We need a pipe inspection crawler for our dealers to sell to drain contractors and small towns: a driven, cabled machine with a pan and roll camera on an electric lift. Figure on 200 a year. Dealers do the repairs on a bench with hand tools, and wheels, lamp and camera must swap without opening the body. Build cost should stay under €9,000 including the camera, with no more than €20,000 of tooling.

It works in mains of 350 to 500 mm and has to put the lens on the pipe's centre line in all of them. Dealers will also sell a small-wheel kit that takes the same machine into 200 mm pipe. Keep it under 22 kg and under 750 mm long with the camera down and the cable plugged in. It should do 12 m/min and pull 75 N at the cable. The lift gets 15 s for full travel, holds its height without power, and takes a removable lamp or other accessory of up to 0.6 kg. The camera looks 120° to each side, rolls without end, and can clean its own lens down there. We also want a rear view and a 512 Hz signal so the crew can find it from the street.

It lives in grit and sewage: IP68, 1 bar outside. It is lowered down manholes on a hook. If it dies, the crew hauls it back by the cable, so it must roll freely without power and take 1000 N there. Whatever guards the lowered camera from below must take 100 N. It hangs on our existing 7.5 mm cable with the six-pole twist-lock connector (M20 × 1.5 socket thread), which gives 48 V and at most 180 W at the crawler.

The designer's answer:

**What the pipe asks for**

A wheeled machine stands on the curve of the pipe, so lens height depends on how wide it stands. I start with 127 mm wheels, doubled at the front and rear axles, with the tread's outer edge 121.5 mm from the middle. In a 350 mm pipe the centre then lies √(175² − 121.5²) = 126 mm above the bottom of the wheels; in a 500 mm pipe it lies 218 mm above. The lens must cover that span.

For the 200 mm kit the body itself has to be narrow. I make it 80 mm wide. With 88 mm wheels on all six axles, the worst corner, the lower edge of a side cover, lies 90 mm from the pipe's centre and clears by 10 mm.

Pull depends on weight. At 16.3 kg and an assumed friction of 0.55 on wet concrete I get 16.3 × 9.81 × 0.55 = 88 N. The body holds about 0.6 litre of metal: 5 kg in brass, under 2 kg in aluminium. An aluminium body would drop the pull to about 70 N, or need ballast in a room that has no space for it. So the body is brass. Lid, hubs and the housings of lift, camera and lamp are aluminium, because making them heavy too would use up the margin to 22 kg.

**Driving six wheels from two motors**

Six wheel motors would mean six sets of motor, gearhead and driver, which the cost aim won't carry. I use one 50 W motor a side, lying along the body. A 2:1 bevel pair turns the middle axle, and 50-tooth, module 1 gears with idlers carry the drive to the axles 100 mm away on either side. The motor gives 2.4 N m at 76 rpm, so the axles get about 4 N m after losses, at 38 rpm: 15 m/min on 127 mm wheels. Two sides give 8 / 0.0635 = 126 N, more than the tyres can grip. Turning on the spot takes at most 44 × 0.0635 = 2.8 N m a side, because the tyres slip beyond that. At the 8 N m peak a tooth carries 8 / 0.025 = 320 N, about 110 MPa at its root. The bevel pinion's carry 4.8 / 0.0079 = 610 N, about 290 MPa: its rating must be checked, or the pair enlarged.

A worm drive would lock when the power fails. Instead a tooth clutch sits between motor and pinion and opens without current. It holds 5 N m; at twice its rated torque the motor puts 4.8 on it, which leaves only 4 %, so the current limit must drop from 1.4 to 1.3 A.

The middle axles carry 88 mm wheels, 19.5 mm off flat ground. They meet a step before the belly does, at 28 mm, and they are driven.

The narrow body costs bearing span. If the machine drops with twice its weight, 320 N, on the edge of one outer tyre, bearings only 17.5 mm apart see 1.8 kN outside and 1.4 kN inside. The inner 6901 is then close to its static rating of about 1.5 kN, so room for a stronger one must be found.

**A lift that folds over the body**

Two pairs of 200 mm links form a parallelogram, so the camera stays level. Swinging from 0 to 64° lifts the lens from 89 to 269 mm. I put the drive shaft 50 mm behind the middle. Pivots at the nose would push the camera some 190 mm further forward and break the length limit. The outer pivots sit 12 mm back and 16 mm up from the inner ones, which keeps the link pairs 16 to 20 mm apart through the whole swing. A bent 5 mm stainless scoop lies below the lowered camera. If it ended under the mount, the fork would hang unguarded 44 mm off the ground, and the corners of a turned head, which swing 52 mm from the roll axis, 37 mm. So the scoop's floor, 44 mm wide, lies 26 mm up and runs to 375 mm ahead of the middle, past the head. When 100 N presses on its front edge, 215 mm from the tongue that holds it, the bend sees 100 × 215 / 183 = 117 MPa and the tongue at its lower screw 100 × 215 / 146 = 147; the steel yields at about 210. Below the head the floor then gives by about 4.4 mm of the 5.7 that are free. Half a degree of error in the bend uses up the rest, so its angle must be gauged.

Camera, accessory and lamp come to 2.5 kg, or 4.9 N m with the links level. Links and mount bring that to about 6, and I design for 8. An outside actuator would put a sliding rod seal in the grit. I keep the drive inside: a Tr 8 × 1.5 screw moves a bronze nut whose rack turns an 18 mm radius sector, and only a rotating shaft comes out. The rack carries 8 / 0.018 = 444 N. With a friction of 0.24 the screw needs about 0.6 N m, and the motor is rated 0.8. The thread's lead angle is 3.8°, so it holds without power while friction exceeds 0.064; greased bronze on steel has about 0.1.

**Looking round and staying clean**

A fork rolls on a crossed roller bearing and the head pans between its arms; slip rings pass the wires, so neither axis winds up a cable. A dealer couldn't change a bonded ring on the bench, so a small set screw holds each one. The roll ring's rotor has a flat that slides into its gear, as no tool reaches it there. At 120° the line of sight passes the fork's base 69 mm off the axis, where the fork's radius is 45. A motorised wiper would need another sealed shaft. Here a rubber blade stands behind the head, and the head wipes its window by panning past it. The roll gears give about 0.55 N m; seal drag is the main load and has to be measured.

**Keeping water out**

Lid and floor are about 4 mm thick over a 40 mm wide room: 0.5 × 0.1 × (40/4)² = 5 MPa at 1 bar. The side covers, 2.5 mm at their thinnest over 53 mm, see about 22. Cord seals close the joints. The bare aluminium of lid and camera would corrode against brass and stainless in sewage; it needs anodising and insulated joints, which the model lacks. Each axle has an X-ring for pressure with a lip seal outside it for dirt. Body, gear cases, mount and camera are filled with dry nitrogen through four valves, and pressure sensors report a leak. The gear cases have no sensor of their own; a one-way lip lets the motor room's gas follow a leak there. Water pressing in from outside shuts that lip, so each case needs a sensor.

The cable's swivel hangs on two hollow 12 mm stainless pins. At 1000 N each carries 500 N on 79 mm², 6 MPa. It tips from 10° down to 88° up, so the cable can rise in the manhole. A webbing strap, narrow enough to pass between the links, takes the hook.

**Making 200 a year**

Milling the body from solid would start with about 16 kg of brass for a 5 kg part. A die would eat the tooling money. Sand casting needs only a pattern, and forms the motor room; seats and faces are then milled. Most other metal parts are milled or turned from stock, with no tooling beyond jigs. Sheet parts such as the inner links and scoop are laser cut, and the scoop is then bent. Tyres are moulded onto their hubs. The beacon's cover is nylon, printed from powder, because metal would screen the 512 Hz coil. Motors, clutches, bearings, seals, slip rings, cameras and bevel gears are bought.

**Wires, assembly and service**

Both drives at their current limit, with clutches, take 3.0 A or 144 W. The 12 V loads add about 29 W, or 32 W through the converter. One black lead climbs beside the links to the mount, which feeds camera and lamp.

Each motor goes together with its clutch and pinion on a doweled carrier and drops into the body. Axles and gears follow from the sides, then the covers. The lift is built onto the lid on the bench. Leads have service loops, so the lid can lie beside the body still plugged in. Links, mount, camera, lamp and wheels come last, then the gas fill and a day's hold.

One bolt frees each wheel position. Three screws free the camera, whose plug mates as it slides on. Two screws free the lamp, and a plug kept in its foot closes the hole.

**Check against the brief**

- Lens centred, 350 to 500 mm: met; 126 to 218 mm needed, 89 to 269 available.
- 200 mm pipe with the kit: met, 10 mm clear.
- Length: met, 661 mm.
- Mass: 16.3 kg is an estimate and could grow by 2 kg; to be weighed.
- Speed: met on 127 mm wheels, 15 m/min; the kit's make only 10.5. Unless the buyer accepts that, the gearheads must go from 45:1 to 39:1.
- Pull: the motors give 126 N; grip is about 88 N and to be tested in a slimy pipe.
- Lift: 20.2 mm of nut travel at 1.75 mm/s takes 12 s, met; it holds without power. The 0.6 kg accessory is within the 2.5 kg.
- Camera: 120° and endless roll met; wiping to be tested.
- Rear view and 512 Hz signal: fitted; signal range to be tested.
- IP68 at 1 bar: walls met, seals to be tested.
- Cable: connector thread met. At 1000 N the pins hold; the connector's own termination is to be tested.
- Lowering on a hook: strap fitted; its seams and clamps to be tested.
- Free rolling: the clutches open; gear and seal drag to be tested.
- Guard below the camera: met for strength; the scoop runs below its whole length and sees at most 147 MPa of 210 at 100 N. It hides some of the pipe's floor from a lens turned down, at any height, and on flat ground it meets a step of more than 26 mm before the wheels do. With the kit's wheels it lies only 19 mm above the floor of a 200 mm pipe.
- Supply: 176 W of 180 with every load at its limit; the controllers' own draw comes on top, so it is to be measured. The drives' lower current limit will free 9.6 W.
- Swaps without opening the body: met; after a camera swap the mount needs fresh nitrogen.
- Bench repair: missed for the camera's LED boards, which are bonded in, and for the pan slip ring, pan motor and zoom block, whose leads are plugged in behind the head's board. The pan bearings sit behind bonded carriers. The roll slip ring is changed together with its motor plate, as its wires end in the plug bonded in there. Before release, screws or clamps must hold the boards and carriers instead, and the room for these has to be worked out: the head's board rests on two ledges at most 5 mm wide, right behind its LEDs.
- Cost and tooling: not costed; quotes are needed before release. The cast body, two drive motors and stock-cut parts keep both down.

The weak spots are the inner axle bearing after a drop, the thin power margin and the unsensed gear cases. The model doesn't have the screws or clamps for the LED boards and the pan bearings' carriers yet.

design.py (build123d, millimetres) builds the pieces and their assembly, and ends with product, the parts list, where each made piece names the folder of its shop programs. Its other words: bodies: what moves as one, the first standing still; joins: how the copies of a body hold; joints: a tree, each at 0 in the pose drawn; stops: copies that meet at the end of a range; loops: pins that close a linkage; couples: gears, screws, belts and cables; followers: pushed along until they touch; rolls: how it runs on the floor; cables: drawn only; order: each copy with the way it comes from, and how far; show: about six seconds of the product at work; along: threaded on before the wire is fixed; bends: pressed aside as the other moves; limbs: a latch, tab or flap that bends as part of its piece; yearly: how many are made in a year; spec: the ratings, loads, sizes and flows of such a product; drives: what moves each axis; tools: tool points with their payload. Part 1 of 4:

FILE: design.py
"""Six-wheel sewer inspection crawler with an electric lift, a pan and roll camera and a lamp pod."""

import functools
import math

from build123d import *

# The nose points to -y and the middle axle lies at y = 0. The left side (+x) is drawn; the right is the same, turned half round about z.

THREAD_PITCH = {1.6: 0.35, 2: 0.4, 2.5: 0.45, 3: 0.5, 4: 0.7, 5: 0.8, 6: 1, 8: 1.25, 13: 1, 16: 1.5, 20: 1.5}
CLEARANCE = {1.6: 1.8, 2: 2.4, 2.5: 2.9, 3: 3.4, 4: 4.5, 5: 5.5, 6: 6.6}
CAP_HEAD = {1.6: 3, 2: 3.8, 2.5: 4.5, 3: 5.5, 4: 7, 5: 8.5}
SUNK_HEAD = 2.24  # head diameter of a countersunk screw, in thread diameters
DRILL_POINT = 140
LEAD_IN, NIP = 0.5, 0.04  # NIP: by so much a bush or a spring pin is larger than its bore
BEARING_SEAT = {"688": 15.99, "6801": 20.99, "6802": 23.99, "6901": 23.99, "6902": 27.99}  # M7 seats, which hold the outer rings
BIG_CORD, BIG_GROOVE = 1.78, (2.3, 1.35)  # O-ring cord, and its groove's width and depth
CORD, GROOVE = 1.5, (2, 1.15)
X_CORD, X_GLAND = 1.78, (2, 1.55)  # X-rings, which seal a turning shaft both ways, and their gland's width and depth
SEAL_CONE = (0.3, 0.8)  # rise and length of the cone over which a seal slides onto its shaft
DOWEL_D, DOWEL_L, DOWEL_SEAT, DOWEL_SLIP = 3, 8, 2.98, 3.02  # a dowel is pressed into one piece and slips into the other
MAGNET_D, MAGNET_L = 5, 5

# ---- Wheels; sizes along an axle count from the middle plane
WHEEL_D, TYRE_W, TYRE_FLAT, TYRE_FACE_D, TYRE_GROOVES = 127, 33.5, 23, 100, 20
SMALL_D, SMALL_W, SMALL_FLAT, SMALL_FACE_D, SMALL_GROOVES = 88, 15, 5, 66, 24
TREAD_GROOVE, SMALL_GROOVE = (2.4, 2.5), (1.6, 1.5)  # width, depth
WHEEL_X, WHEEL_PITCH, SMALL_X = 64.5, 34, 43.5
HUB_D, HUB_RECESS, HUB_WEB = 80, 73, (10, 17)
SMALL_HUB_D, SMALL_BOSS_D = 60, 22
SPACER_D, SPACER_X = 46, 48
NOSE_HEX, SLEEVE_D, CAP_D, CAP_T = 19, 32, 30, 3
AXLE_Z = WHEEL_D / 2
AXLE_PITCH = 100
AXLES, IDLERS = (-AXLE_PITCH, 0, AXLE_PITCH), (-AXLE_PITCH / 2, AXLE_PITCH / 2)
AXLE_D, JOURNAL_D, AXLE_HEX, AXLE_SHOULDER, AXLE_END = 12, 15, 10, 57.5, 64
WEB_IN, WEB_OUT = WHEEL_X + HUB_WEB[0], WHEEL_X + WHEEL_PITCH + HUB_WEB[1]

# ---- Body, lid and side covers
HALF, NOSE, NOSE_FLAT, NOSE_CORNER = 40, -158, 25, -152
BOTTOM, TOP, LID_TOP, LID_CHAMFER, KEEL = 28, 95, 109, 4.5, 33
TAIL, TAIL_R = 167, 4
CHIN_Z, CHIN_Y, CHIN_HALF, CHEEK_Z = 59, -142, 19, 82
NOTCH_R, NOTCH_AT, NOTCH_FLAT = 10, (0, NOSE - 1, LID_TOP - 2), (21.5, 1)  # the flat round the notch: width, depth
COVER_IN, COVER_OUT, COVER_END, COVER_R, COVER_Z = 37, 43, 140, 34, 60.8
BOSS_D, BOSS_X, COVER_ROUND, BOSS_ROUND = 54, 47.5, 2, 1.5
SEAL_BOSS_D, SEAL_BOSS_X, WHEEL_SEAL, ISLAND_D = 30, 54, (JOURNAL_D, 24, 5), 33
ROOM_HALF, ROOM_FRONT, ROOM_BACK, ROOM_R = 20, -148, 161, 8.5  # motor room
STEP_Z, PAD_Z, LEDGE_Z, FLOOR_Z, STEP_Y, PAD_Y, LEDGE_Y = 46, 41, 36.5, 32, -140, (25, 67), (84, 126)  # its floors
CASE_R, CASE_FLOOR, CASE_DEEP, WAIST = 26.7, 28, 23, 36  # gear cases, and their screws' distance from the shafts
SEAT_BOSS_D, STUD_BOSS_D, STUD_D, STUD_X = 29, 18, 8, 22.5
LID_GROOVE_AT, COVER_GROOVE_R = 2.15, 28.85  # middle lines of the cords
LID_SCREW_X, LID_SINK = 26.5, 4.5
LID_SCREWS = [(s * LID_SCREW_X, y) for s in (-1, 1) for y in (-152.5, -81, -19, 19, 81, 160)]
WAIST_Z = math.sqrt(WAIST**2 - (AXLE_PITCH / 4) ** 2)
WAISTS = [k * AXLE_PITCH / 4 for k in (-3, -1, 1, 3)]
COVER_SCREWS = [(y, AXLE_Z + s * WAIST_Z) for y in WAISTS for s in (-1, 1)] + [(s * (AXLE_PITCH + 35), COVER_Z) for s in (-1, 1)]
CASE_VALVE, COVER_RELIEF = (AXLE_PITCH / 2, AXLE_Z + 11), 3.5
LID_RIB_Z, LID_CEILING, LID_LIFT_CEILING, LID_RIBS, LID_FRONT, LID_BACK = 101.5, 105, 103.2, (-137, -88, 1), -144, 158
MAIN_BOARD, MAIN_BOARD_Y, BOARD_HOLE_X = (37, 146, 1.6), -68, 14.5
DRIVER_BOARD, DRIVER_BOARD_Y, DRIVER_HOLE_Y = (37, 57, 1.6), 105, 25
MAIN_HOLES = [(s * BOARD_HOLE_X, y - MAIN_BOARD_Y) for y in LID_RIBS for s in (-1, 1)]
DRIVER_HOLES = [(s * BOARD_HOLE_X, e * DRIVER_HOLE_Y) for e in (-1, 1) for s in (-1, 1)]
MAIN_SOCKETS = {"camera": (8, 61), "tether": (-10, 61), "left": (10.5, 53.5), "beacon": (-12.5, 53.5), "lift": (12.5, 46), "rear": (-11.5, 46), "angle": (11.5, 38.5), "lamp": (-12.5, 38.5),
                "right": (-10.5, 31), "power": (-10.5, -2)}  # on the board
DRIVER_SOCKETS, SOCKET_H = {"main": (-14.5, -14), "clutch": (-14.5, -2.5), "motor": (-14.5, 11)}, 5
CAMERA_SOCKETS = {"power": (-5, 12), "data": (4.5, 12), "roll": (0, -10), "head": (0, -17), "upper": (-4, 26), "lower": (4, 26)}
RING_SOCKETS = {"head": (-19.6, 0), "zoom": (18.6, -6.5), "pan": (18.4, 6.5)}  # on the back of the ring board
REAR_CAMERA, REAR_LAMP, ROOM_VALVE = (-6, TAIL, 82), (10.5, TAIL, 76.5), (10.5, TAIL, 88)
BEACON_Y, BEACON_L, BEACON_HALF, BEACON_H, BEACON_FLANGE, COIL_D, COIL_L = 128, 54, 10, 16, (28, 3), 12, 36
BEACON_WAY_Y, BEACON_ROOM, COIL_Y, POTTING_END = BEACON_Y + 20.5, (7, 13.6), -22, 15.5
COIL_Z = BEACON_ROOM[1] - COIL_D / 2 - 0.05
BEACON_SCREWS = [(s * 23.5, e * 20) for s in (-1, 1) for e in (-1, 1)]

# ---- Wheel drive
SIDE_MODULE, SIDE_TEETH, GEAR_X, GEAR_W, GEAR_HUB_D, GEAR_HOLES = 1, 50, 32.5, 7, 14.8, (6, 15.5, 10)  # holes: count, radius, diameter
KEY, KEY_L, KEY_DEPTH, KEYWAY_TO = 4, 8, 2.5, 7.8  # DIN 6885 key for a 12 mm shaft
COLLAR_X, COLLAR_D, BEVEL_SEAT = 39, 18.5, (10, 19.4)
AXLE_START, OUTER_BEARING_W = CASE_FLOOR - 6, 7
BEVEL_MODULE, BEVEL_TEETH, PINION_TEETH, BEVEL_FACE = 1.25, 30, 15, 6.5
MOTOR_X, PINION_PIN_Y, PINION_BACK, PINION_TOE, PINION_SHAFT_D, PINION_HUB_D = 3.5, 23.5, 26.5, 13.4, 8, 15
CARRIER_HALF, CARRIER_WALL, CARRIER_END, CARRIER_BASE, CARRIER_SHOULDER, CARRIER_RIB = 19.8, (28.6, 37.4), 63, 47.5, 60, -13.3
CARRIER_NOSE, NOSE_BLOCK_HALF, WALL_BLOCK_HALF = 21.5, 14.3, 10.3  # the pinion's hub runs in the nose, its shaft in the wall
CARRIER_DOWELS, BULKHEAD_DOWELS = [(-8, 42), (12, 51)], [(-10, 44.3), (10, 44.3)]
CARRIER_SCREWS = [(-16.8, 33), (16.8, 33), (-16.8, 47)]
BULKHEAD_T, BULKHEAD_TOP, BULKHEAD_SCREWS, CLUTCH_TAB = 3, 79.3, [(-16.8, 44.5), (16.8, 44.5), (-16.8, 56)], (-15.5, 72)
CLUTCH_D, CLUTCH_Y, CLUTCH_FACE = 31, 38.5, 47
MOTOR_D, MOTOR_L, MOTOR_BOSS, MOTOR_PCD = 32, 78, 18, 26
MOTOR_SPOTS = [(s * MOTOR_PCD / math.sqrt(8), e * MOTOR_PCD / math.sqrt(8)) for s in (-1, 1) for e in (-1, 1)]

# ---- Lift: a parallelogram, driven at the inner links
LINK_L, LINK_W, LIFT_POSE, LIFT_STROKE = 200, 15, 31, 180
LIFT_TOP = math.degrees(math.asin(LIFT_STROKE / LINK_L))
SHAFT_Y, SHAFT_Z, STAGGER = 50, 117, (12, 16)
GUIDE_Y, GUIDE_Z = SHAFT_Y + STAGGER[0], SHAFT_Z + STAGGER[1]
INNER_X, OUTER_X, FOOT_X, FOOT_L, LAP_FROM, LINK_EYE_R = (20.5, 25.5), (30.5, 37.5), (33.5, 40.5), 41, 27, 7.5
PIVOT_D, BUSH_D, BUSH_FLANGE, SQUARE = 6, 8, 1, 8
LUG_X, LUG_Y, LUG_BASE_Z, LUG_R, TOW_BOLT = (26.5, 32.5), (57.5, 76), 124, 7, (67, 117)
LUG_SCREWS = [(32.5, 61.5), (32.5, 72.3)]
HOUSING_HALF, HOUSING_Y, HOUSING_SEAT, HOUSING_TOP, HOUSING_R = 19, (6, 94), 107, 131, 4
NECK_HALF, NECK_Y, NECK_BOTTOM, WELL_HALF, WELL_Y, WELL_TOP = 13, (19.5, 80.5), 101, 10, (26, 74), 128.3
HOUSING_SCREWS, LEAD_WAY, BASE_GLAND, LEAD_D = [(-7, 14), (-7, 86), (7, 86)], (7.5, 14), (11, HOUSING_Y[0], 119), 5
LIFT_BUSH, LIFT_WIPER = (AXLE_D, 15, 4), (AXLE_D, 16, 3)
LINK_WASHER = (4.3, 12, 1)  # ISO 7093; it covers the square hole of an inner link

# ---- Lift drive: a self-locking screw moves a nut, whose rack turns a sector on the lift shaft
RACK_MODULE, SECTOR_TEETH, SECTOR_X, SECTOR_ANGLE, SECTOR_HUB_D, SECTOR_PIN_X = 1.5, 24, (-5, 8), 52.5, 19, 1.5
SECTOR_R = RACK_MODULE * SECTOR_TEETH / 2
SCREW_D, SCREW_LEAD, SCREW_Z, SCREW_CORE, SCREW_TIP_D = 8, 1.5, 91.5, 6.2, 6  # Tr 8 x 1.5, DIN 103
NUT_HALF, NUT_L, NUT_BOTTOM, LIFT_STOP = 8, 29, 84.5, 66
NUT_TRAVEL = [round(SECTOR_R * math.radians(angle - LIFT_POSE), 2) for angle in (0, LIFT_STOP)]  # forward from its place as drawn
NUT_ROOM = (SHAFT_Y - NUT_TRAVEL[1] - NUT_L / 2, SHAFT_Y - NUT_TRAVEL[0] + NUT_L / 2)  # its ends are the lift's hard stops
FRAME_HALF, FRAME_Y, FRAME_BOTTOM, FRAME_LIP = 13.5, (17, 87), 80, 102.8
FRAME_SCREWS = [(s * 10.5, y) for y in (NUT_ROOM[0] - 2.3, NUT_ROOM[1] + 2.3) for s in (-1, 1)]
THRUST_FLOOR, SCREW_COLLAR_D, SCREW_COLLAR_Y, THRUST_BEARING = 76, 14, (76.6, 81), (8, 16, 5)
SCREW_SET_Y = sum(SCREW_COLLAR_Y) / 2
LIFT_PLATE_T, LIFT_PLATE_SCREWS, LIFT_MOTOR_SPOTS = 4, [(s * 10.3, e * 8.6) for s in (-1, 1) for e in (-1, 1)], [(-7.5, 0), (7.5, 0)]
LIFT_PILOT, LIFT_SCREW_SEAT, LIFT_MOTOR_L = FRAME_Y[1] - SCREW_COLLAR_Y[1] - THRUST_BEARING[2], 2.1, 57

# ---- Scoop and strap
SCOOP_T, SCOOP_R, SCOOP_HALF, SCOOP_Z, SCOOP_FRONT, TONGUE_TOP, TONGUE_R = 5, 5, 22, 26, -375, 86.5, 9  # the rising mount just clears the tongue's top
SCOOP_SCREWS = (65.5, 80)
STRAP_W, STRAP_T, STRAP_SQUEEZE, STRAP_Y = 19, 1.5, 0.3, -97
CLAMP_HALF, CLAMP_T, CLAMP_EDGES, CLAMP_NOTCH, CLAMP_SCREW_X, CLAMP_Z, REAR_CLAMP_Y = 19, 3, (-3.7, 6.5), -0.5, 14, 113, 82
STRAP_KNEE, STRAP_ARCH_R, STRAP_SLOPE, STRAP_LAP, LAP_GAP = 141, 20, 13, 16, 0.25
ANCHOR_Y, ANCHOR_SCREW_X = (STRAP_Y + CLAMP_T / 2 + STRAP_T - STRAP_SQUEEZE, -82), 5

# ---- Tether hinge
TETHER_Y, TETHER_Z, EAR_X, EAR_HALF, EAR_END, SWIVEL_R, SWIVEL_L, TETHER_WAY_X, EAR_WAY_D = 184, 55, 26, 14, 198, 13, 24, 17.8, 4.2
TETHER_PIN_D, TETHER_PIN_TIP, TETHER_FLANGE, TETHER_SCREW_R, TETHER_PIN_BORE = 12, 7.5, (26, 3), 9.6, 6.5
SWIVEL_GAP, SWIVEL_GROOVE, EAR_LEAD_IN = 0.1, (2, 1.1), (3, 0.8)  # the rings stay squeezed 13 to 27 % with the swivel against either ear
TETHER_RANGE, HEEL_HALF = (-10, 88), 7.5  # two heels meet the tail

# ---- Camera mount, camera and pod: x across, y up from the camera's axis, z forward from the mount's face
MOUNT_HALF, MOUNT_TOP, MOUNT_BOTTOM, MOUNT_KEEL, MOUNT_FLANK, MOUNT_T, MOUNT_DEEP, MOUNT_R = 32, 52.5, -37.5, 13.3, 64, 18, 55, 5
INNER_PIN = (28, -35)
OUTER_PIN = (INNER_PIN[0] + STAGGER[1], INNER_PIN[1] - STAGGER[0])
SPIGOT_L, SOCKET_D, SOCKET_DEEP, MOUNT_WAY_Y, CROSS_WAY_Y, MOUNT_GLAND_X, STEM_Z, BARREL_SCREW_Z = 11, 36, 15, 42, 39.5, 11, -12, 3.8
BARREL_SCREWS = (90, 210, 330)
NECK_D, BARREL_BORE, NECK_L, BARREL_D, BARREL_CONE, BARREL_L = 56, 50, 35, 84, 62, 69.5
ROLL_BEARING, ROLL_BEARING_Z, ROLL_SEAL, SPINDLE_BORE, ROLL_HOME = (20, 36, 8), 50.5, (24, 35, 7), 8, (0, -25)
CAMERA_MODULE, CAMERA_PINION, ROLL_TEETH, PAN_TEETH, CAMERA_GEAR_W = 0.5, 17, 55, 61, 3
PAN_SPREAD, MICRO_PILOT = 0.1, 4.1  # the pan pair stands so much further apart than its pitch circles; the hole for a motor's boss
ROLL_MOTOR_R, PAN_MOTOR_X = (CAMERA_MODULE * (CAMERA_PINION + n) / 2 + spread for n, spread in ((ROLL_TEETH, 0), (PAN_TEETH, PAN_SPREAD)))
ROLL_PLATE_Z, ROLL_PLATE_T, ROLL_PLATE_SCREW_R, ROLL_GEAR_Z, ROLL_GEAR_SCREW_R = 42.5, 1.5, 21.5, 46.5, 7.2
ROLL_BEARING_PROUD = 0.2  # the split outer ring stands so far out of its seat, so that the plate's screws clamp it
ROLL_VENT_D, ROLL_VENT_ANGLE = 2, 90  # through the roll gear, between two of its screws
SLIP_RING_D, SLIP_RING_L, ROTOR_D, PLUG_TUBE_D, PLUG_Z, PLUG_NOSE, ROLL_LEAD_Z = 15.5, 18, 7.8, 21, (12, 18), (13, 11.5, 7), 22  # nose: diameter, over its key flat, length
MICRO_SCREWS, MICRO_SHAFT = 4.5, (3, 2.5, 7)  # shaft: diameter, over the flat, length
ROTOR_FLAT, ROLL_RING_SCREW_Z, PAN_RING_SCREW_Y = 6.8, 34, 17.9  # the roll rotor over its flat, and the set screws that hold the slip rings
FLANGE_D, FLANGE_Z, FLANGE_SCREW_R, FORK_BORE, CAMERA_BOARD, CAMERA_BOARD_Z, CAMERA_HOLE_R = 89, (70, 74), 41, 76, (68, 1.6), 79.5, 30
FORK_D, FORK_ROOM, FORK_FLOOR, FORK_RIM, FORK_TIP, FORK_RECESS_D = 90, 88.5, 94.5, 105, 176, 82
TIP_CORNERS, TIP_TAPER, TIP_PLATE_T, TIP_SCREW, TIP_LAMP, TIP_LENS_D = ((28.5, 29.3), (18, 41.2)), 3.5, 3, (19, 33.8), (5.7, 36.6), 10
TIP_POCKET, FORK_WAY_Y, WAY_D, PAN_HOME = (29, 10.8, 4.5), 35.3, 5, (8, 34.5)
SLEEVE_AT = 3.4  # where the sleeves in the cross holes of the hollow pins start
TIP_GASKET, TIP_PAD_D = (0.5, 0.4), 5  # free and squeezed thickness
PAN_Z, HEAD_HALF, HEAD_H, HEAD_FRONT, HEAD_SHOULDER, HEAD_BACK = 145, 36, 29, 28.5, 22, 32.5
ARM_IN = HEAD_H + 0.3
HEAD_ROOM, HEAD_FLOOR, RING_RECESS, RING_BOARD = (54, 40, 5.2), -26, (50, 2.6), (49.6, 30, 1)
FACE_HALF, FACE_FLAT, FACE_FRONT, FACE_EDGE, FACE_SCREW = 31, 17, 34, 30.5, (18.7, 25)
WINDOW_D, WINDOW_T, LAMP_R, LAMP_W, LAMP_SPAN, LAMP_FLOOR, LAMP_T = 32, 2.5, 22.5, 7, 23, 29.3, 2
TRUNNION_D, TRUNNION_BIG_D, TRUNNION_STEP, TRUNNION_FLANGE, TRUNNION_SEAT, TRUNNION_SCREW_R = 14, 16, 32.4, (28, 2.5), 40.5, 10.5
TRUNNION_GROOVES, TRUNNION_END = (TRUNNION_STEP - 2.5, TRUNNION_SEAT - GROOVE[0]), TRUNNION_SEAT + TRUNNION_FLANGE[1]
PAN_BEARING_Y, PAN_GEAR_Y, PAN_HUB_Y, MINI_RING_D, CARRIER_RING_D, PAN_GLAND_Y = 25, 16, 19.8, 6.5, 24, 26
CRADLE_T, CRADLE_Y, ZOOM_HALF, ZOOM_SCREWS = 1.5, 12, 14, [(s * 9, e * 6) for s in (-1, 1) for e in (-1, 1)]
DOG_Y, DOG_HALF, DOG_TOP, DOG_SLOT, PAN_ROTOR_D, PAN_RING_L = -ZOOM_HALF - 0.2, 4.5, 4, 2.5, 3, 13.5  # the fork that turns the pan slip ring
WIPER_T, WIPER_L, HOLDER_T, HOLDER_SCREW_X = 1.5, 34, 2, 28
SHOE_HALF, SHOE_H, SHOE_L, SHOE_SCREWS, STEM_D = 13.25, 6.5, 44, (-23.5, -32.5), 14
SHOE_TOP, LOCK_Y = MOUNT_TOP + SHOE_H, MOUNT_TOP + SHOE_H / 2
STEM_FOOT, STEM_TOP, STEM_SEAL_Y, LOCK_GROOVE = MOUNT_TOP - 5, SHOE_TOP + 8, MOUNT_TOP - 3.6, (2.6, 1.5)
HEEL_T, HEEL_SCREW_Z, BLANK_Z = 4, -40.3, -27.5  # the pod's heel, and where its blanking plug is kept
STALK_HALF, POD_END, POD_R, POD_TOP, BEZEL_T, POD_L = 14.75, (24.3, 83.3), 17.5, 103.7, 16, 36
POD_LAMPS, POD_LENS_D, POD_OPTIC = [(-24.5, 84), (0, 80.7), (24.5, 84)], 20, (21.5, 11)
BEZEL_ROUND, POD_SEAM = 2, 0.5
STEM_BORE, POD_PLUG_L = 6, 5
POD_SCREWS, POD_BOARD, POD_GROOVE_R, POD_FINS = [(-11.5, 92.5), (11.5, 92.5)], (74, 26, 1.6), 15.2, (4, 8, [-29, -21, 21, 29])


# ==== Sketches, holes and teeth that many pieces share

UP, DOWN, LEFT, RIGHT, BACK, FRONT = (0, 0, 1), (0, 0, -1), (1, 0, 0), (-1, 0, 0), (0, 1, 0), (0, -1, 0)
CUT = Mode.SUBTRACT


def at(point, way=UP, x=None):
    """The place at a point whose z axis runs along way."""
    return Plane(point, x_dir=x, z_dir=way).location


def polar(radius, degrees):
    return radius * math.cos(math.radians(degrees)), radius * math.sin(math.radians(degrees))


def ring_of(radius, count, first=0):
    return [polar(radius, first + 360 * k / count) for k in range(count)]


def outline(*corners):
    """A polygon; a corner (x, y, r) is rounded."""
    face = Face(Wire.make_polygon([c[:2] for c in corners]))
    for x, y, r in (c for c in corners if len(c) == 3):
        face = face.fillet_2d(r, [face.vertices().sort_by_distance((x, y, 0))[0]])
    return face


def both_sides(*corners):
    """A polygon from the corners of its half at +x."""
    return outline(*corners, *[(-c[0], *c[1:]) for c in reversed(corners)])


def oblong(x0, x1, y0, y1, r=0):
    return outline(*[(x, y, r) if r else (x, y) for x, y in ((x0, y0), (x1, y0), (x1, y1), (x0, y1))])


def disc(d, centre=(0, 0)):
    return Face(Wire.make_circle(d / 2)).translate((*centre, 0))


def stadium(a, b, r):
    """A slot of radius r from a to b."""
    a, b = Vector(a), Vector(b)
    along = (b - a).normalized() * r
    across = Vector(-along.Y, along.X)
    return Face(Wire([Edge.make_line(a - across, b - across), Edge.make_three_point_arc(b - across, b + along, b + across),
                      Edge.make_line(b + across, a + across), Edge.make_three_point_arc(a + across, a - along, a - across)]))


def hexagon(flats):
    return outline(*ring_of(flats / math.sqrt(3), 6))


def d_shape(d, over_flat):
    """A round with a flat toward +y."""
    y = over_flat - d / 2
    x = math.sqrt(d * d / 4 - y * y)
    return Face(Wire([Edge.make_three_point_arc((-x, y), (0, -d / 2), (x, y)), Edge.make_line((x, y), (-x, y))]))


def grown(face, amount):
    return Face(face.outer_wire().offset_2d(amount))


def prism(face, axis, start, end, mode=Mode.ADD):
    """Extrudes a sketch along an axis. Its x and y are y and z for "x", x and z for "y"."""
    plane = {"x": Plane.YZ.offset(start), "y": Plane.XZ.offset(-start), "z": Plane.XY.offset(start)}[axis]
    extrude(plane.location * face, end - start, dir={"x": LEFT, "y": BACK, "z": UP}[axis], mode=mode)


def turned(profile, mode=Mode.ADD):
    """Revolves corners (radius, z) about z."""
    revolve(Plane.XZ.location * outline(*profile), Axis.Z, mode=mode)


def tube(bore, d, z0, z1, chamfer=0.0):
    """The profile of a plain tube or rod, with its outer edges chamfered."""
    r = d / 2
    rim = [(r - chamfer, z0), (r, z0 + chamfer), (r, z1 - chamfer), (r - chamfer, z1)] if chamfer else [(r, z0), (r, z1)]
    return [(bore / 2, z0), *rim, (bore / 2, z1)]


def groove(middle, size, axis, face, way):
    """Cuts an O-ring groove along the rim of the sketch middle, into a face that looks toward +axis (way 1) or -axis (-1)."""
    width, depth = size
    prism(Face(grown(middle, width / 2).outer_wire(), [grown(middle, -width / 2).outer_wire()]), axis, face, face - way * depth, CUT)


def holes(points, way, profile):
    """Cuts holes of the profile (radius, depth) at points of a face that looks along way."""
    corners = [(0, 0), *profile] + [(0, profile[-1][1])] * bool(profile[-1][0])
    cutter = Solid.revolve(Face(Wire.make_polygon([(r, 0, -depth) for r, depth in corners])), 360, Axis.Z)
    add([at(p, way) * cutter for p in points], mode=CUT)


def drill_point(d, depth):
    return [(d / 2, depth), (0, depth + d / 2 / math.tan(math.radians(DRILL_POINT / 2)))]


def drilled(points, way, d, depth, blind=False):
    holes(points, way, [(d / 2, 0), *(drill_point(d, depth) if blind else [(d / 2, depth)])])


def bored(points, way, d, depth):
    """A seat with a lead-in."""
    holes(points, way, [(d / 2 + LEAD_IN, 0), (d / 2, LEAD_IN), (d / 2, depth)])


def tapped(points, way, size, depth):
    """A blind thread; the tap drill goes 1.6 pitches deeper."""
    core = size - THREAD_PITCH[size]
    holes(points, way, [(size / 2, 0), (size / 2, depth), (core / 2, depth), *drill_point(core, depth + 1.6 * THREAD_PITCH[size])])


def doweled(points, way, depth):
    """The reamed seat of a dowel; it is drilled 1.5 deeper."""
    drilled(points, way, DOWEL_SEAT, depth + 1.5, blind=True)


def countersunk(points, way, size, depth):
    head, hole = SUNK_HEAD * size / 2, CLEARANCE[size] / 2
    holes(points, way, [(head, 0), (hole, head - hole), (hole, depth)])


def counterbored(points, way, size, sink, depth):
    head, hole = CAP_HEAD[size] / 2 + 0.25, CLEARANCE[size] / 2
    holes(points, way, [(head, 0), (head, sink), (hole, sink), (hole, depth)])


def flank(module, teeth, backlash, dedendum=1.25):
    """Radius and half angle of a 20 degree involute tooth, from root to tip."""
    pitch = module * teeth / 2
    base, root, tip = pitch * math.cos(math.radians(20)), pitch - dedendum * module, pitch + module
    involute = lambda r: math.tan(a := math.acos(min(base / r, 1))) - a
    low = max(root, base)
    radii = [root] * (root < base) + [low, (low + tip) / 2, tip]
    return [(r, (math.pi * module / 2 - backlash) / (2 * pitch) + involute(pitch) - involute(r)) for r in radii]


def toothed(points, teeth):
    """The outline of a wheel with that flank; one tooth stands on +x."""
    edges, step = [], 2 * math.pi / teeth
    spot = lambda r, a: (r * math.cos(a), r * math.sin(a))
    for k in range(teeth):
        rise, fall = ([spot(r, k * step + s * a) for r, a in points] for s in (-1, 1))
        for side in (rise, fall):
            edges += [Edge.make_line(*side[:2])] * (len(side) == 4) + [Edge.make_three_point_arc(*side[-3:])]
        edges.append(Edge.make_three_point_arc(rise[-1], spot(points[-1][0], k * step), fall[-1]))
        edges.append(Edge.make_line(fall[0], spot(points[0][0], (k + 1) * step - points[0][1])))
    return Face(Wire(edges))


def backlash(module):
    return 0.08 * module


def spur(module, teeth):
    return toothed(flank(module, teeth, backlash(module)), teeth)


# ==== Body

def deck():
    return both_sides((NOSE_FLAT, NOSE), (HALF, NOSE_CORNER), (HALF, TAIL, TAIL_R))


def room(y0=ROOM_FRONT, y1=ROOM_BACK):
    return oblong(-ROOM_HALF, ROOM_HALF, y0, y1, ROOM_R)


def gear_case(r):
    """The line at r from the five shafts of a side, which swings round the cover screws at each waist."""
    edges, out = [], AXLE_PITCH / 4 * r / WAIST
    for s in (1, -1):
        z = lambda height: AXLE_Z + s * height
        low = WAIST_Z * r / WAIST
        for y in WAISTS:
            a, b = y - AXLE_PITCH / 4, y + AXLE_PITCH / 4
            edges.append(Edge.make_three_point_arc((a + out, z(low)), (y, z(WAIST_Z - WAIST + r)), (b - out, z(low))))
            if y != WAISTS[-1]:
                edges.append(Edge.make_three_point_arc((b - out, z(low)), (b, z(r)), (b + out, z(low))))
    for s in (1, -1):
        y = s * (AXLE_PITCH - out)
        edges.append(Edge.make_three_point_arc((y, AXLE_Z - low), (s * (AXLE_PITCH + r), AXLE_Z), (y, AXLE_Z + low)))
    return Face(Wire(edges))


def cheek(side):
    """The plane of a lower front corner; it looks outward."""
    a, b, c = Vector(side * HALF, NOSE_CORNER, CHEEK_Z), Vector(side * CHIN_HALF, NOSE, CHIN_Z), Vector(side * KEEL, CHIN_Y, BOTTOM)
    return Plane(a, z_dir=(b - a).cross(c - a) * side)


def ear():
    return outline((TAIL - 1, TETHER_Z - EAR_HALF), (EAR_END, TETHER_Z - EAR_HALF, 9), (EAR_END, TETHER_Z + EAR_HALF, 9), (TAIL - 1, TETHER_Z + EAR_HALF))


def make_body():
    with BuildPart() as body:
        prism(deck(), "z", BOTTOM, TOP)
        prism(outline((NOSE, CHIN_Z), (NOSE, BOTTOM), (CHIN_Y, BOTTOM)), "x", -HALF, HALF, CUT)
        for s in (1, -1):
            split(bisect_by=cheek(s), keep=Keep.BOTTOM)
            split(bisect_by=Plane((s * KEEL, 0, BOTTOM), z_dir=(s, 0, -1)), keep=Keep.BOTTOM)
        # motor room, with pads for the motor carriers and ledges for the driver boards
        prism(room(), "z", STEP_Z, TOP, CUT)
        prism(room(STEP_Y), "z", PAD_Z, STEP_Z, CUT)
        for span in ((STEP_Y, -PAD_Y[1]), (PAD_Y[1], ROOM_BACK)):
            prism(room(*span), "z", LEDGE_Z, PAD_Z, CUT)
        for span in ((-LEDGE_Y[1], -LEDGE_Y[0]), (-PAD_Y[0], PAD_Y[0]), LEDGE_Y):
            prism(room(*span), "z", FLOOR_Z, PAD_Z, CUT)
        groove(grown(room(), LID_GROOVE_AT), BIG_GROOVE, "z", TOP, 1)
        prism(ear(), "x", -EAR_X, EAR_X)  # ears of the tether hinge
        slot, (long, deep) = SWIVEL_R + SWIVEL_GAP, EAR_LEAD_IN
        prism(both_sides((slot, TAIL, 5.2), (slot, EAR_END - long), (slot + 2 * deep, EAR_END + long)), "z", BOTTOM, TOP, CUT)
        tapped([(x, y, TOP) for x, y in LID_SCREWS], UP, 4, 8)
        for s in (1, -1):
            out = (s, 0, 0)
            prism(oblong(-COVER_END - 0.5, COVER_END + 0.5, BOTTOM, TOP), "x", s * COVER_IN, s * HALF, CUT)
            prism(gear_case(CASE_R), "x", s * CASE_FLOOR, s * COVER_IN, CUT)
            bosses = [disc(SEAT_BOSS_D, (y, AXLE_Z)) for y in AXLES] + [disc(STUD_BOSS_D, (y, AXLE_Z)) for y in IDLERS]
            prism(gear_case(CASE_R).cut(*bosses), "x", s * CASE_DEEP, s * CASE_FLOOR, CUT)
            bored([(s * CASE_FLOOR, y, AXLE_Z) for y in AXLES if y], out, BEARING_SEAT["6901"], CASE_FLOOR - AXLE_START)
            drilled([(s * AXLE_START, y, AXLE_Z) for y in AXLES if y], out, 17, 0.5)
            bored([(s * CASE_FLOOR, 0, AXLE_Z)], out, BEARING_SEAT["6801"], CASE_FLOOR - CASE_DEEP)
            drilled([(s * CASE_DEEP, 0, AXLE_Z)], out, 16, CASE_DEEP - ROOM_HALF)  # seal between gear case and motor room
            bored([(s * CASE_FLOOR, y, AXLE_Z) for y in IDLERS], out, STUD_D, CASE_FLOOR - STUD_X)
            tapped([(s * COVER_IN, y, z) for y, z in COVER_SCREWS], out, 3, 6.8)
            tapped([(s * x, s * y, PAD_Z) for x, y in CARRIER_SCREWS], UP, 3, 6.8)
            doweled([(s * x, s * y, PAD_Z) for x, y in CARRIER_DOWELS], UP, DOWEL_L / 2)
            tapped([(x, s * (DRIVER_BOARD_Y + y), LEDGE_Z) for x, y in DRIVER_HOLES], UP, 2.5, 4.2)
            bored([(s * EAR_X, TETHER_Y, TETHER_Z)], out, TETHER_PIN_D, EAR_X - SWIVEL_R)
            tapped([(s * EAR_X, TETHER_Y, TETHER_Z + e * TETHER_SCREW_R) for e in (-1, 1)], out, 2.5, 5.8)
        holes([(TETHER_WAY_X, EAR_END, TETHER_Z)], BACK, [(2.5, 0), (2.5, 7.3), (EAR_WAY_D / 2, 7.3), (EAR_WAY_D / 2, EAR_END - ROOM_BACK + ROOM_R)])  # cable way; an M5 screw plugs it
        drilled([REAR_CAMERA], BACK, 16, TAIL - ROOM_BACK + 1)
        drilled([REAR_LAMP, ROOM_VALVE], BACK, 6, TAIL - ROOM_BACK + 1)
        tapped([(0, NOSE, z) for z in SCOOP_SCREWS], FRONT, 4, 6)
    return body.part


def housing_seal():
    return oblong(-15.8, 15.8, HOUSING_Y[0] + 3.2, HOUSING_Y[1] - 3.2, 4.5)


def make_lid():
    with BuildPart() as lid:
        prism(deck(), "z", TOP, LID_TOP - LID_CHAMFER)
        with BuildSketch(Plane.XY.offset(LID_TOP - LID_CHAMFER)):
            add(both_sides((NOSE_FLAT, NOSE), (HALF, NOSE_CORNER), (HALF, TAIL)))
        extrude(amount=LID_CHAMFER, taper=45)
        prism(deck(), "z", TOP, LID_TOP, Mode.INTERSECT)
        with Locations(NOTCH_AT):
            Sphere(NOTCH_R, rotation=(90, 0, 0), mode=CUT)
        drilled([(*NOTCH_AT[:2], LID_TOP)], UP, 2 * NOTCH_R, LID_TOP - NOTCH_AT[2])
        prism(oblong(-NOTCH_FLAT[0] / 2, NOTCH_FLAT[0] / 2, NOSE - 5, NOSE + NOTCH_FLAT[1]), "z", TOP, LID_TOP, CUT)
        counterbored([(x, y, LID_TOP) for x, y in LID_SCREWS], UP, 4, LID_SINK, LID_TOP - TOP)
        # hollow underside; the main board hangs on three ribs
        bay = lambda y0, y1: oblong(-ROOM_HALF, ROOM_HALF, y0, y1, 5.2)
        prism(bay(LID_FRONT, LID_BACK), "z", TOP, LID_RIB_Z, CUT)
        for a, b in zip(LID_RIBS, LID_RIBS[1:]):
            prism(bay(a + 4, b - 4), "z", LID_RIB_Z, LID_CEILING, CUT)
        prism(bay(LID_RIBS[-1] + 4, LID_BACK), "z", LID_RIB_Z, LID_LIFT_CEILING, CUT)
        tapped([(x, MAIN_BOARD_Y + y, LID_RIB_Z) for x, y in MAIN_HOLES], DOWN, 2.5, 4.2)
        tapped([(s * ANCHOR_SCREW_X, LID_RIBS[1], LID_TOP) for s in (-1, 1)], UP, 3, 4.8)
        # seat of the lift housing
        prism(oblong(-HOUSING_HALF - 0.1, HOUSING_HALF + 0.1, HOUSING_Y[0] - 3.2, HOUSING_Y[1] + 3.2, 3.2), "z", HOUSING_SEAT, LID_TOP, CUT)
        prism(oblong(-NECK_HALF - 0.1, NECK_HALF + 0.1, NECK_Y[0] - 1.2, NECK_Y[1] + 1.2, 3.2), "z", TOP, LID_TOP, CUT)
        groove(housing_seal(), GROOVE, "z", HOUSING_SEAT, 1)
        countersunk([(x, y, LID_LIFT_CEILING) for x, y in HOUSING_SCREWS], DOWN, 3, HOUSING_SEAT - LID_LIFT_CEILING)
        drilled([(*LEAD_WAY, HOUSING_SEAT)], UP, WAY_D, HOUSING_SEAT - LID_LIFT_CEILING)
        drilled([(0, BEACON_WAY_Y, LID_TOP)], UP, 6, LID_TOP - LID_LIFT_CEILING)  # M6 of the beacon's feed-through
        countersunk([(s * x, y, TOP) for x, y in LUG_SCREWS for s in (-1, 1)], DOWN, 3, LID_TOP - TOP)
        tapped([(x, BEACON_Y + y, LID_TOP) for x, y in BEACON_SCREWS], UP, 3, 6)
    return lid.part


def cover_plate():
    return stadium((COVER_R - COVER_END, COVER_Z), (COVER_END - COVER_R, COVER_Z), COVER_R)


def make_side_cover():
    """x runs along the body, y up, z outward."""
    with BuildPart() as cover:
        prism(cover_plate(), "z", COVER_IN, COVER_OUT)
        fillet(cover.faces().sort_by(Axis.Z)[-1].edges(), COVER_ROUND)
        for y in AXLES:
            prism(disc(BOSS_D, (y, AXLE_Z)), "z", COVER_OUT, BOSS_X)
        fillet(cover.edges().group_by(Axis.Z)[-1], BOSS_ROUND)
        for y in AXLES:
            prism(disc(SEAL_BOSS_D, (y, AXLE_Z)), "z", BOSS_X, SEAL_BOSS_X)
        seats, mouths = ([(y, AXLE_Z, x) for y in AXLES] for x in (COVER_IN, SEAL_BOSS_X))
        islands = [disc(ISLAND_D, (y, AXLE_Z)) for y in AXLES] + [disc(STUD_BOSS_D, (IDLERS[0], AXLE_Z)), stadium((IDLERS[1], AXLE_Z), CASE_VALVE, STUD_BOSS_D / 2)]
        prism(gear_case(CASE_R).cut(*islands), "z", COVER_IN, COVER_IN + COVER_RELIEF, CUT)
        bored(seats, DOWN, BEARING_SEAT["6902"], COLLAR_X + OUTER_BEARING_W - COVER_IN)
        drilled(seats, DOWN, 21, COLLAR_X + OUTER_BEARING_W + 0.3 - COVER_IN)  # clears the inner ring
        bored(mouths, UP, *WHEEL_SEAL[1:])  # the lip seal keeps the dirt out
        drilled(mouths, UP, JOURNAL_D + 2 * X_GLAND[1], WHEEL_SEAL[2] + X_GLAND[0])  # the X-ring behind it keeps the gas in
        drilled(mouths, UP, JOURNAL_D + 0.2, SEAL_BOSS_X - COVER_IN)
        bored([(y, AXLE_Z, COVER_IN) for y in IDLERS], DOWN, STUD_D + 0.03, 4)
        groove(gear_case(COVER_GROOVE_R), BIG_GROOVE, "z", COVER_IN, -1)
        countersunk([(y, z, COVER_OUT) for y, z in COVER_SCREWS], UP, 3, COVER_OUT - COVER_IN)
        drilled([(*CASE_VALVE, COVER_OUT)], UP, 6, COVER_OUT - COVER_IN)
    return cover.part


def beacon_room():
    return oblong(-BEACON_ROOM[0], BEACON_ROOM[0], 2 - BEACON_L / 2, BEACON_L / 2 - 2, 3.2)


def make_beacon_cover():
    with BuildPart() as cover:
        prism(oblong(-BEACON_FLANGE[0], BEACON_FLANGE[0], -BEACON_L / 2, BEACON_L / 2, 5), "z", 0, BEACON_FLANGE[1])
        prism(oblong(-BEACON_HALF, BEACON_HALF, -BEACON_L / 2, BEACON_L / 2, 4), "z", 0, BEACON_H)
        chamfer(cover.faces().sort_by(Axis.Z)[-1].edges(), 2)
        prism(beacon_room(), "z", 0, BEACON_ROOM[1], CUT)
        drilled([(x, y, BEACON_FLANGE[1]) for x, y in BEACON_SCREWS], UP, CLEARANCE[3], BEACON_FLANGE[1])
    return cover.part


# ==== Wheel drive

def axle_profile(start):
    r, journal, small, (rise, cone) = AXLE_D / 2, JOURNAL_D / 2, AXLE_HEX / math.sqrt(3), SEAL_CONE
    inner = [(r - LEAD_IN, start), (r, start + LEAD_IN)]
    if start < AXLE_START:  # the drive axle passes the motor room's lip seal
        inner = [(r - rise - LEAD_IN, start), (r - rise, start + LEAD_IN), (r - rise, BEVEL_SEAT[1]), (r, BEVEL_SEAT[1] + cone)]
    return [(0, start), *inner, (r, COVER_IN), (COLLAR_D / 2, COVER_IN), (COLLAR_D / 2, COLLAR_X), (journal, COLLAR_X), (journal, AXLE_SHOULDER - cone), (journal - rise, AXLE_SHOULDER),
            (r - 0.1, AXLE_SHOULDER), (r - 0.1, AXLE_END - 1), (small - 0.8, AXLE_END), (0, AXLE_END)]


def axle(start):
    with BuildPart() as shaft:
        turned(axle_profile(start))
        for span in [(AXLE_SHOULDER, AXLE_END)] + [BEVEL_SEAT] * (start < AXLE_START):
            prism(disc(COLLAR_D) - hexagon(AXLE_HEX - 0.05), "z", *span, CUT)
        prism(stadium((0, GEAR_X - (KEY_L - KEY) / 2), (0, GEAR_X + (KEY_L - KEY) / 2), KEY / 2), "y", AXLE_D / 2 - KEY_DEPTH, AXLE_D / 2, CUT)
        tapped([(0, 0, AXLE_END)], UP, 6, 12)  # wheel bolt
    return shaft.part


def make_axle():
    return axle(AXLE_START)


def make_drive_axle():
    return axle(BEVEL_SEAT[0])


def side_gear_profile(bore, hub, play):
    tip, rim, end = SIDE_MODULE * (SIDE_TEETH + 2) / 2, GEAR_W / 2, (COVER_IN - CASE_FLOOR) / 2 - play
    half = [(bore / 2, end - 0.3), (bore / 2 + 0.3, end), (hub / 2, end), (hub / 2, rim), (tip, rim)]
    return half + [(r, -z) for r, z in reversed(half)]


def side_gear(bore, hub, play, keyway):
    count, radius, d = GEAR_HOLES
    with BuildPart() as gear:
        turned(side_gear_profile(bore, hub, play))
        prism(spur(SIDE_MODULE, SIDE_TEETH), "z", -GEAR_W, GEAR_W, Mode.INTERSECT)
        with PolarLocations(radius, count):
            Cylinder(d / 2, 2 * GEAR_W, mode=CUT)
        if keyway:
            prism(oblong(-KEY / 2, KEY / 2, 0, KEYWAY_TO), "z", -GEAR_W, GEAR_W, CUT)
    return gear.part


AXLE_GEAR, IDLER_GEAR = (AXLE_D, GEAR_HUB_D, 0.08), (12, STUD_BOSS_D - 1, 0.15)  # bore, hub, end play


def make_axle_gear():
    return side_gear(*AXLE_GEAR, keyway=True)


def make_idler_gear():
    return side_gear(*IDLER_GEAR, keyway=False)


def carrier_blocks():
    """The nose and the wall, seen from above."""
    (front, back), nose, wall = CARRIER_WALL, NOSE_BLOCK_HALF, WALL_BLOCK_HALF
    return both_sides((nose - 2, CARRIER_NOSE), (nose, CARRIER_NOSE + 2), (nose, front), (wall, front, 3.2), (wall, back)).translate((MOTOR_X, 0, 0))


def make_motor_carrier():
    (front, back), nose = CARRIER_WALL, (MOTOR_X, CARRIER_NOSE, AXLE_Z)
    with BuildPart() as carrier:
        prism(oblong(-CARRIER_HALF, CARRIER_HALF, front, CARRIER_END), "z", PAD_Z, CARRIER_SHOULDER)
        prism(outline((CARRIER_RIB, back, 3.2), (30, back), (30, 70), (CARRIER_RIB, 70)), "z", CARRIER_BASE, CARRIER_SHOULDER, CUT)
        prism(carrier_blocks(), "z", AXLE_Z - NOSE_BLOCK_HALF, AXLE_Z + NOSE_BLOCK_HALF)
        bored([nose], FRONT, BEARING_SEAT["6802"], PINION_BACK - CARRIER_NOSE)
        drilled([nose], FRONT, 19.5, PINION_BACK + 0.5 - CARRIER_NOSE)  # clears the inner ring
        drilled([nose], FRONT, BEARING_SEAT["688"], back - CARRIER_NOSE)
        drilled([(x, y, CARRIER_SHOULDER) for x, y in CARRIER_SCREWS], UP, CLEARANCE[3], CARRIER_SHOULDER - PAD_Z)
        drilled([(x, y, PAD_Z) for x, y in CARRIER_DOWELS], DOWN, DOWEL_SLIP, CARRIER_BASE - PAD_Z)
        tapped([(x, CARRIER_END, z) for x, z in BULKHEAD_SCREWS], BACK, 3, 7.8)
        doweled([(x, CARRIER_END, z) for x, z in BULKHEAD_DOWELS], BACK, DOWEL_L - BULKHEAD_T)
    return carrier.part


def make_motor_bulkhead():
    back = CARRIER_END + BULKHEAD_T
    with BuildPart() as plate:
        prism(oblong(-CARRIER_HALF, CARRIER_HALF, PAD_Z, BULKHEAD_TOP, 1), "y", CARRIER_END, back)
        drilled([(MOTOR_X, back, AXLE_Z)], BACK, MOTOR_BOSS + 0.05, BULKHEAD_T)
        drilled([(x, back, z) for x, z in BULKHEAD_SCREWS], BACK, CLEARANCE[3], BULKHEAD_T)
        drilled([(x, back, z) for x, z in BULKHEAD_DOWELS], BACK, DOWEL_SLIP, BULKHEAD_T)
        drilled([(CLUTCH_TAB[0], back, CLUTCH_TAB[1])], BACK, 3, BULKHEAD_T)
        countersunk([(MOTOR_X + x, CARRIER_END, AXLE_Z + z) for x, z in MOTOR_SPOTS], FRONT, 3, BULKHEAD_T)
    return plate.part


def pinion_shaft_profile():
    r, end = PINION_SHAFT_D / 2, CLUTCH_FACE - 0.5
    return [(0, PINION_TOE), (r - LEAD_IN, PINION_TOE), (r, PINION_TOE + LEAD_IN), (r, PINION_BACK), (5.2, PINION_BACK), (5.2, CLUTCH_Y - 5),
            (r, CLUTCH_Y - 5), (r, end - LEAD_IN), (r - LEAD_IN, end), (0, end)]


def make_pinion_shaft():
    with BuildPart() as shaft:
        turned(pinion_shaft_profile())
        prism(oblong(-5, 5, 3, 5), "z", CLUTCH_Y + 0.5, CLUTCH_FACE, CUT)  # flat for the clutch armature
        drilled([(0, 5, PINION_PIN_Y)], BACK, 3, 10)
    return shaft.part


# ==== Wheels

def tyre(d, width, flat, face_d, hub_d, count, notch):
    r, face, (wide, deep) = d / 2, face_d / 2, notch
    slope = (r - face) / (width - flat)
    sink = deep * math.hypot(1, slope)
    with BuildPart() as part:
        turned([(hub_d / 2, 0), (r - 0.8, 0), (r, 0.8), (r, flat), (face, width), (hub_d / 2, width)])
        section = outline((r + 1, 0), (r - deep, 0), (r - deep, flat - (sink - deep) / slope), (face - sink, width), (r + 1, width))
        slot = Solid.extrude(Plane.XZ.offset(-wide / 2).location * section, (0, -wide, 0))
        with PolarLocations(0, count):
            add(slot, mode=CUT)
    return part.part


def make_tyre():
    return tyre(WHEEL_D, TYRE_W, TYRE_FLAT, TYRE_FACE_D, HUB_D, TYRE_GROOVES, TREAD_GROOVE)


def make_small_tyre():
    return tyre(SMALL_D, SMALL_W, SMALL_FLAT, SMALL_FACE_D, SMALL_HUB_D, SMALL_GROOVES, SMALL_GROOVE)


def hub_profile():
    r, inner, (a, b) = HUB_D / 2, HUB_RECESS / 2, HUB_WEB
    return [(NOSE_HEX / 2, a), (inner - 1, a), (inner, a - 1), (inner, 1), (inner + 1, 0), (r, 0), (r, TYRE_W),
            (inner + 1, TYRE_W), (inner, TYRE_W - 1), (inner, b + 1), (inner - 1, b), (NOSE_HEX / 2, b)]


def make_wheel_hub():
    with BuildPart() as hub:
        turned(hub_profile())
        prism(hexagon(NOSE_HEX), "z", *HUB_WEB, CUT)
    return hub.part


def axle_socket(start):
    """The bore of a hub from its hexagon to its inner face: a pilot, then a grit shield round the seal."""
    floor, shield, pilot = SEAL_BOSS_X + 0.5, SEAL_BOSS_D / 2 + 0.75, JOURNAL_D / 2 + 0.015
    return [(AXLE_HEX / 2, AXLE_SHOULDER), (pilot, AXLE_SHOULDER), (pilot, floor + LEAD_IN), (pilot + LEAD_IN, floor), (shield, floor), (shield, start)]


def small_hub_profile():
    r, face, clear = SMALL_HUB_D / 2, SMALL_X + SMALL_W, BOSS_D / 2 + 0.6
    return [*axle_socket(SPACER_X), (clear, SPACER_X), (clear, SMALL_X), (r, SMALL_X), (r, face), (SMALL_BOSS_D / 2 + 4, face),
            (SMALL_BOSS_D / 2, AXLE_END + 0.5), (AXLE_HEX / 2, AXLE_END + 0.5)]


def make_small_hub():
    with BuildPart() as hub:
        turned(small_hub_profile())
        prism(hexagon(AXLE_HEX), "z", AXLE_SHOULDER, AXLE_END + 0.5, CUT)
    return hub.part


def spacer_profile():
    r, nose, end = SPACER_D / 2, NOSE_HEX / math.sqrt(3), WEB_OUT - 0.5
    return [*axle_socket(SPACER_X), (r - 0.5, SPACER_X), (r, SPACER_X + 0.5), (r, WEB_IN - 0.5), (r - 0.5, WEB_IN), (nose, WEB_IN),
            (nose, end - 1), (nose - 1, end), (6.5, end), (6.5, AXLE_END + 3), (AXLE_HEX / 2, AXLE_END + 2.45)]


def make_wheel_spacer():
    with BuildPart() as spacer:
        turned(spacer_profile())
        prism(disc(SLEEVE_D) - hexagon(NOSE_HEX - 0.1), "z", WEB_IN, WEB_OUT, CUT)
        prism(hexagon(AXLE_HEX), "z", AXLE_SHOULDER, AXLE_END + 3, CUT)
    return spacer.part


SLEEVE_PROFILE = tube(22, SLEEVE_D, 0, WHEEL_PITCH - HUB_WEB[1] + HUB_WEB[0], 0.5)

CAP_PROFILE = [(CLEARANCE[6] / 2, 0), (CAP_D / 2, 0), (CAP_D / 2, CAP_T - 1), (CAP_D / 2 - 1, CAP_T), (CLEARANCE[6] / 2, CAP_T)]


def make_wheel_sleeve():
    with BuildPart() as sleeve:
        turned(SLEEVE_PROFILE)
    return sleeve.part


def make_wheel_cap():
    with BuildPart() as cap:
        turned(CAP_PROFILE)
    return cap.part


# ==== Tether hinge

def ring_groove(r, start):
    """The corners of an O-ring groove in a shaft's profile."""
    return [(r, start), (r - GROOVE[1], start), (r - GROOVE[1], start + GROOVE[0]), (r, start + GROOVE[0])]


def pin_flange(flange, seat):
    across, thick = flange
    return [(across / 2, seat), (across / 2, seat + thick - 0.3), (across / 2 - 0.3, seat + thick)]


def tether_pin_profile():
    r, bore, tip, seal = TETHER_PIN_D / 2 - 0.015, TETHER_PIN_BORE / 2, TETHER_PIN_TIP, EAR_X - 4
    return [(bore, tip), (r - LEAD_IN, tip), (r, tip + LEAD_IN), *ring_groove(r, seal), (r, EAR_X), *pin_flange(TETHER_FLANGE, EAR_X), (0, EAR_X + TETHER_FLANGE[1]), (0, seal + 0.2), (bore, seal - 1)]


def make_tether_pin():
    with BuildPart() as pin:
        turned(tether_pin_profile())
        drilled([(TETHER_PIN_D / 2, 0, TETHER_WAY_X)], LEFT, WAY_D, TETHER_PIN_D)
        countersunk([(0, s * TETHER_SCREW_R, EAR_X + TETHER_FLANGE[1]) for s in (-1, 1)], UP, 2.5, TETHER_FLANGE[1])
    return pin.part


def swivel_heels():
    """Each heel lies flat on the tail at its end of the range."""
    (down, up), wall = TETHER_RANGE, TETHER_Y - TAIL
    on_tail = lambda angle, along: tuple(Vector(*polar(wall, 180 - angle)) + Vector(*polar(along, 90 - angle)))[:2]
    corner = (wall * math.sin(math.radians(down)) + SWIVEL_R) / math.cos(math.radians(down))
    return outline((0, -SWIVEL_R), on_tail(down, -corner), on_tail(down, -5), polar(SWIVEL_R - 0.5, 165), polar(SWIVEL_R - 0.5, 117), on_tail(up, 5), on_tail(up, 11.5),
                   (15.5, SWIVEL_R, 4.2), (SWIVEL_L, SWIVEL_R), (SWIVEL_L, -SWIVEL_R))


def make_tether_swivel():
    """x points to the cable, z along the pins."""
    with BuildPart() as swivel:
        with BuildSketch(Plane.XY.offset(-SWIVEL_R)):
            Circle(SWIVEL_R)
            Rectangle(SWIVEL_L, 2 * SWIVEL_R, align=(Align.MIN, Align.CENTER))
        extrude(amount=2 * SWIVEL_R)
        prism(swivel_heels(), "z", -HEEL_HALF, HEEL_HALF)
        for s in (1, -1):
            bored([(0, 0, s * SWIVEL_R)], (0, 0, s), TETHER_PIN_D + 0.02, SWIVEL_R)
            groove(disc(17 + SWIVEL_GROOVE[0]), SWIVEL_GROOVE, "z", s * SWIVEL_R, s)  # the ring clings to its inner wall
        tapped([(SWIVEL_L, 0, 0)], LEFT, 20, 9)  # M20 x 1.5 of the tether socket
        drilled([(SWIVEL_L, 0, 0)], LEFT, 9, SWIVEL_L - 2)
    return swivel.part


# ==== Lift

def make_lift_housing():
    (front, back), gland, rise = HOUSING_Y, LIFT_BUSH[1] / 2, SEAL_CONE[0]
    with BuildPart() as housing:
        prism(outline((front, HOUSING_SEAT), (back, HOUSING_SEAT), (back, HOUSING_TOP, HOUSING_R), (front, HOUSING_TOP, HOUSING_R)), "x", -HOUSING_HALF, HOUSING_HALF)
        prism(oblong(-NECK_HALF, NECK_HALF, *NECK_Y, 2.2), "z", NECK_BOTTOM, HOUSING_SEAT)
        prism(oblong(-WELL_HALF, WELL_HALF, *WELL_Y, 5.2), "z", NECK_BOTTOM, WELL_TOP, CUT)
        for s in (1, -1):
            bored([(s * HOUSING_HALF, SHAFT_Y, SHAFT_Z)], (s, 0, 0), *LIFT_WIPER[1:])
            holes([(s * (HOUSING_HALF - LIFT_WIPER[2]), SHAFT_Y, SHAFT_Z)], (s, 0, 0), [(gland + rise, 0), (gland, rise), (gland, HOUSING_HALF - LIFT_WIPER[2])])  # bush and X-ring, with a lead-in
        holes([(SECTOR_PIN_X, back, SHAFT_Z)], BACK, [(2.5, 0), (2.5, 7.3), (2.1, 7.3), (2.1, back - WELL_Y[1])])  # the sector's pin goes in here; an M5 screw plugs it
        tapped([(x, y, NECK_BOTTOM) for x, y in FRAME_SCREWS], DOWN, 2.5, 4.7)
        tapped([(x, y, HOUSING_SEAT) for x, y in HOUSING_SCREWS], DOWN, 3, 7)
        tapped([(s * CLAMP_SCREW_X, REAR_CLAMP_Y, HOUSING_TOP) for s in (-1, 1)], UP, 3, 6.6)
        drilled([(*LEAD_WAY, HOUSING_SEAT)], DOWN, WAY_D, BASE_GLAND[2] + 3 - HOUSING_SEAT, blind=True)
        tapped([BASE_GLAND], FRONT, 8, 7)
    return housing.part


def lift_shaft_profile():
    r, (shoulder, end), (rise, cone) = AXLE_D / 2 - 0.015, INNER_X, SEAL_CONE
    half = [(0, end - 0.1), (4.9, end - 0.1), (r - rise, end - 0.9), (r - rise, shoulder), (r, shoulder - cone)]
    return [(a, -z) for a, z in half] + half[::-1]


def link_square(flats):
    """The drive square, which lies along the links."""
    return outline(*ring_of(flats / math.sqrt(2), 4, 45 - LIFT_POSE))


def make_lift_shaft():
    with BuildPart() as shaft:
        turned(lift_shaft_profile())
        for s in (1, -1):
            prism(disc(2 * AXLE_D) - link_square(SQUARE - 0.03), "z", s * INNER_X[0], s * INNER_X[1], CUT)
            tapped([(0, 0, s * (INNER_X[1] - 0.1))], (0, 0, s), 4, 8.5)
        drilled([(AXLE_D / 2, 0, SECTOR_PIN_X)], LEFT, 3, AXLE_D)
    return shaft.part


def sector_profile():
    """The potentiometer's rotor sits on the long end of the hub."""
    tip, end, (a, b), r = SECTOR_R + RACK_MODULE, WELL_HALF - 0.1, SECTOR_X, AXLE_D / 2
    return [(r, 0.4 - end), (r + 0.4, -end), (7.5, -end), (7.5, a), (tip, a), (tip, b), (7.5, b), (7.5, end), (r + 0.4, end), (r, end - 0.4)]


def sector_fan():
    """What stays of the wheel: the hub, and the teeth below it."""
    far = 2 * SECTOR_HUB_D
    (a, b), (c, d) = ([polar(r, 270 + s * SECTOR_ANGLE) for s in (-1, 1)] for r in (SECTOR_HUB_D / 2, far))
    return Face(Wire([Edge.make_three_point_arc(a, (0, SECTOR_HUB_D / 2), b), *Wire.make_polygon([b, d, (0, -far), c, a], close=False).edges()]))


def make_lift_sector():
    with BuildPart() as sector:
        turned(sector_profile())
        prism(spur(RACK_MODULE, SECTOR_TEETH), "z", -WELL_HALF, WELL_HALF, Mode.INTERSECT)
        prism(disc(5 * SECTOR_HUB_D) - sector_fan(), "z", -WELL_HALF, WELL_HALF, CUT)
        drilled([(SECTOR_R, 0, SECTOR_PIN_X)], LEFT, 3, 2 * SECTOR_R)
    return sector.part
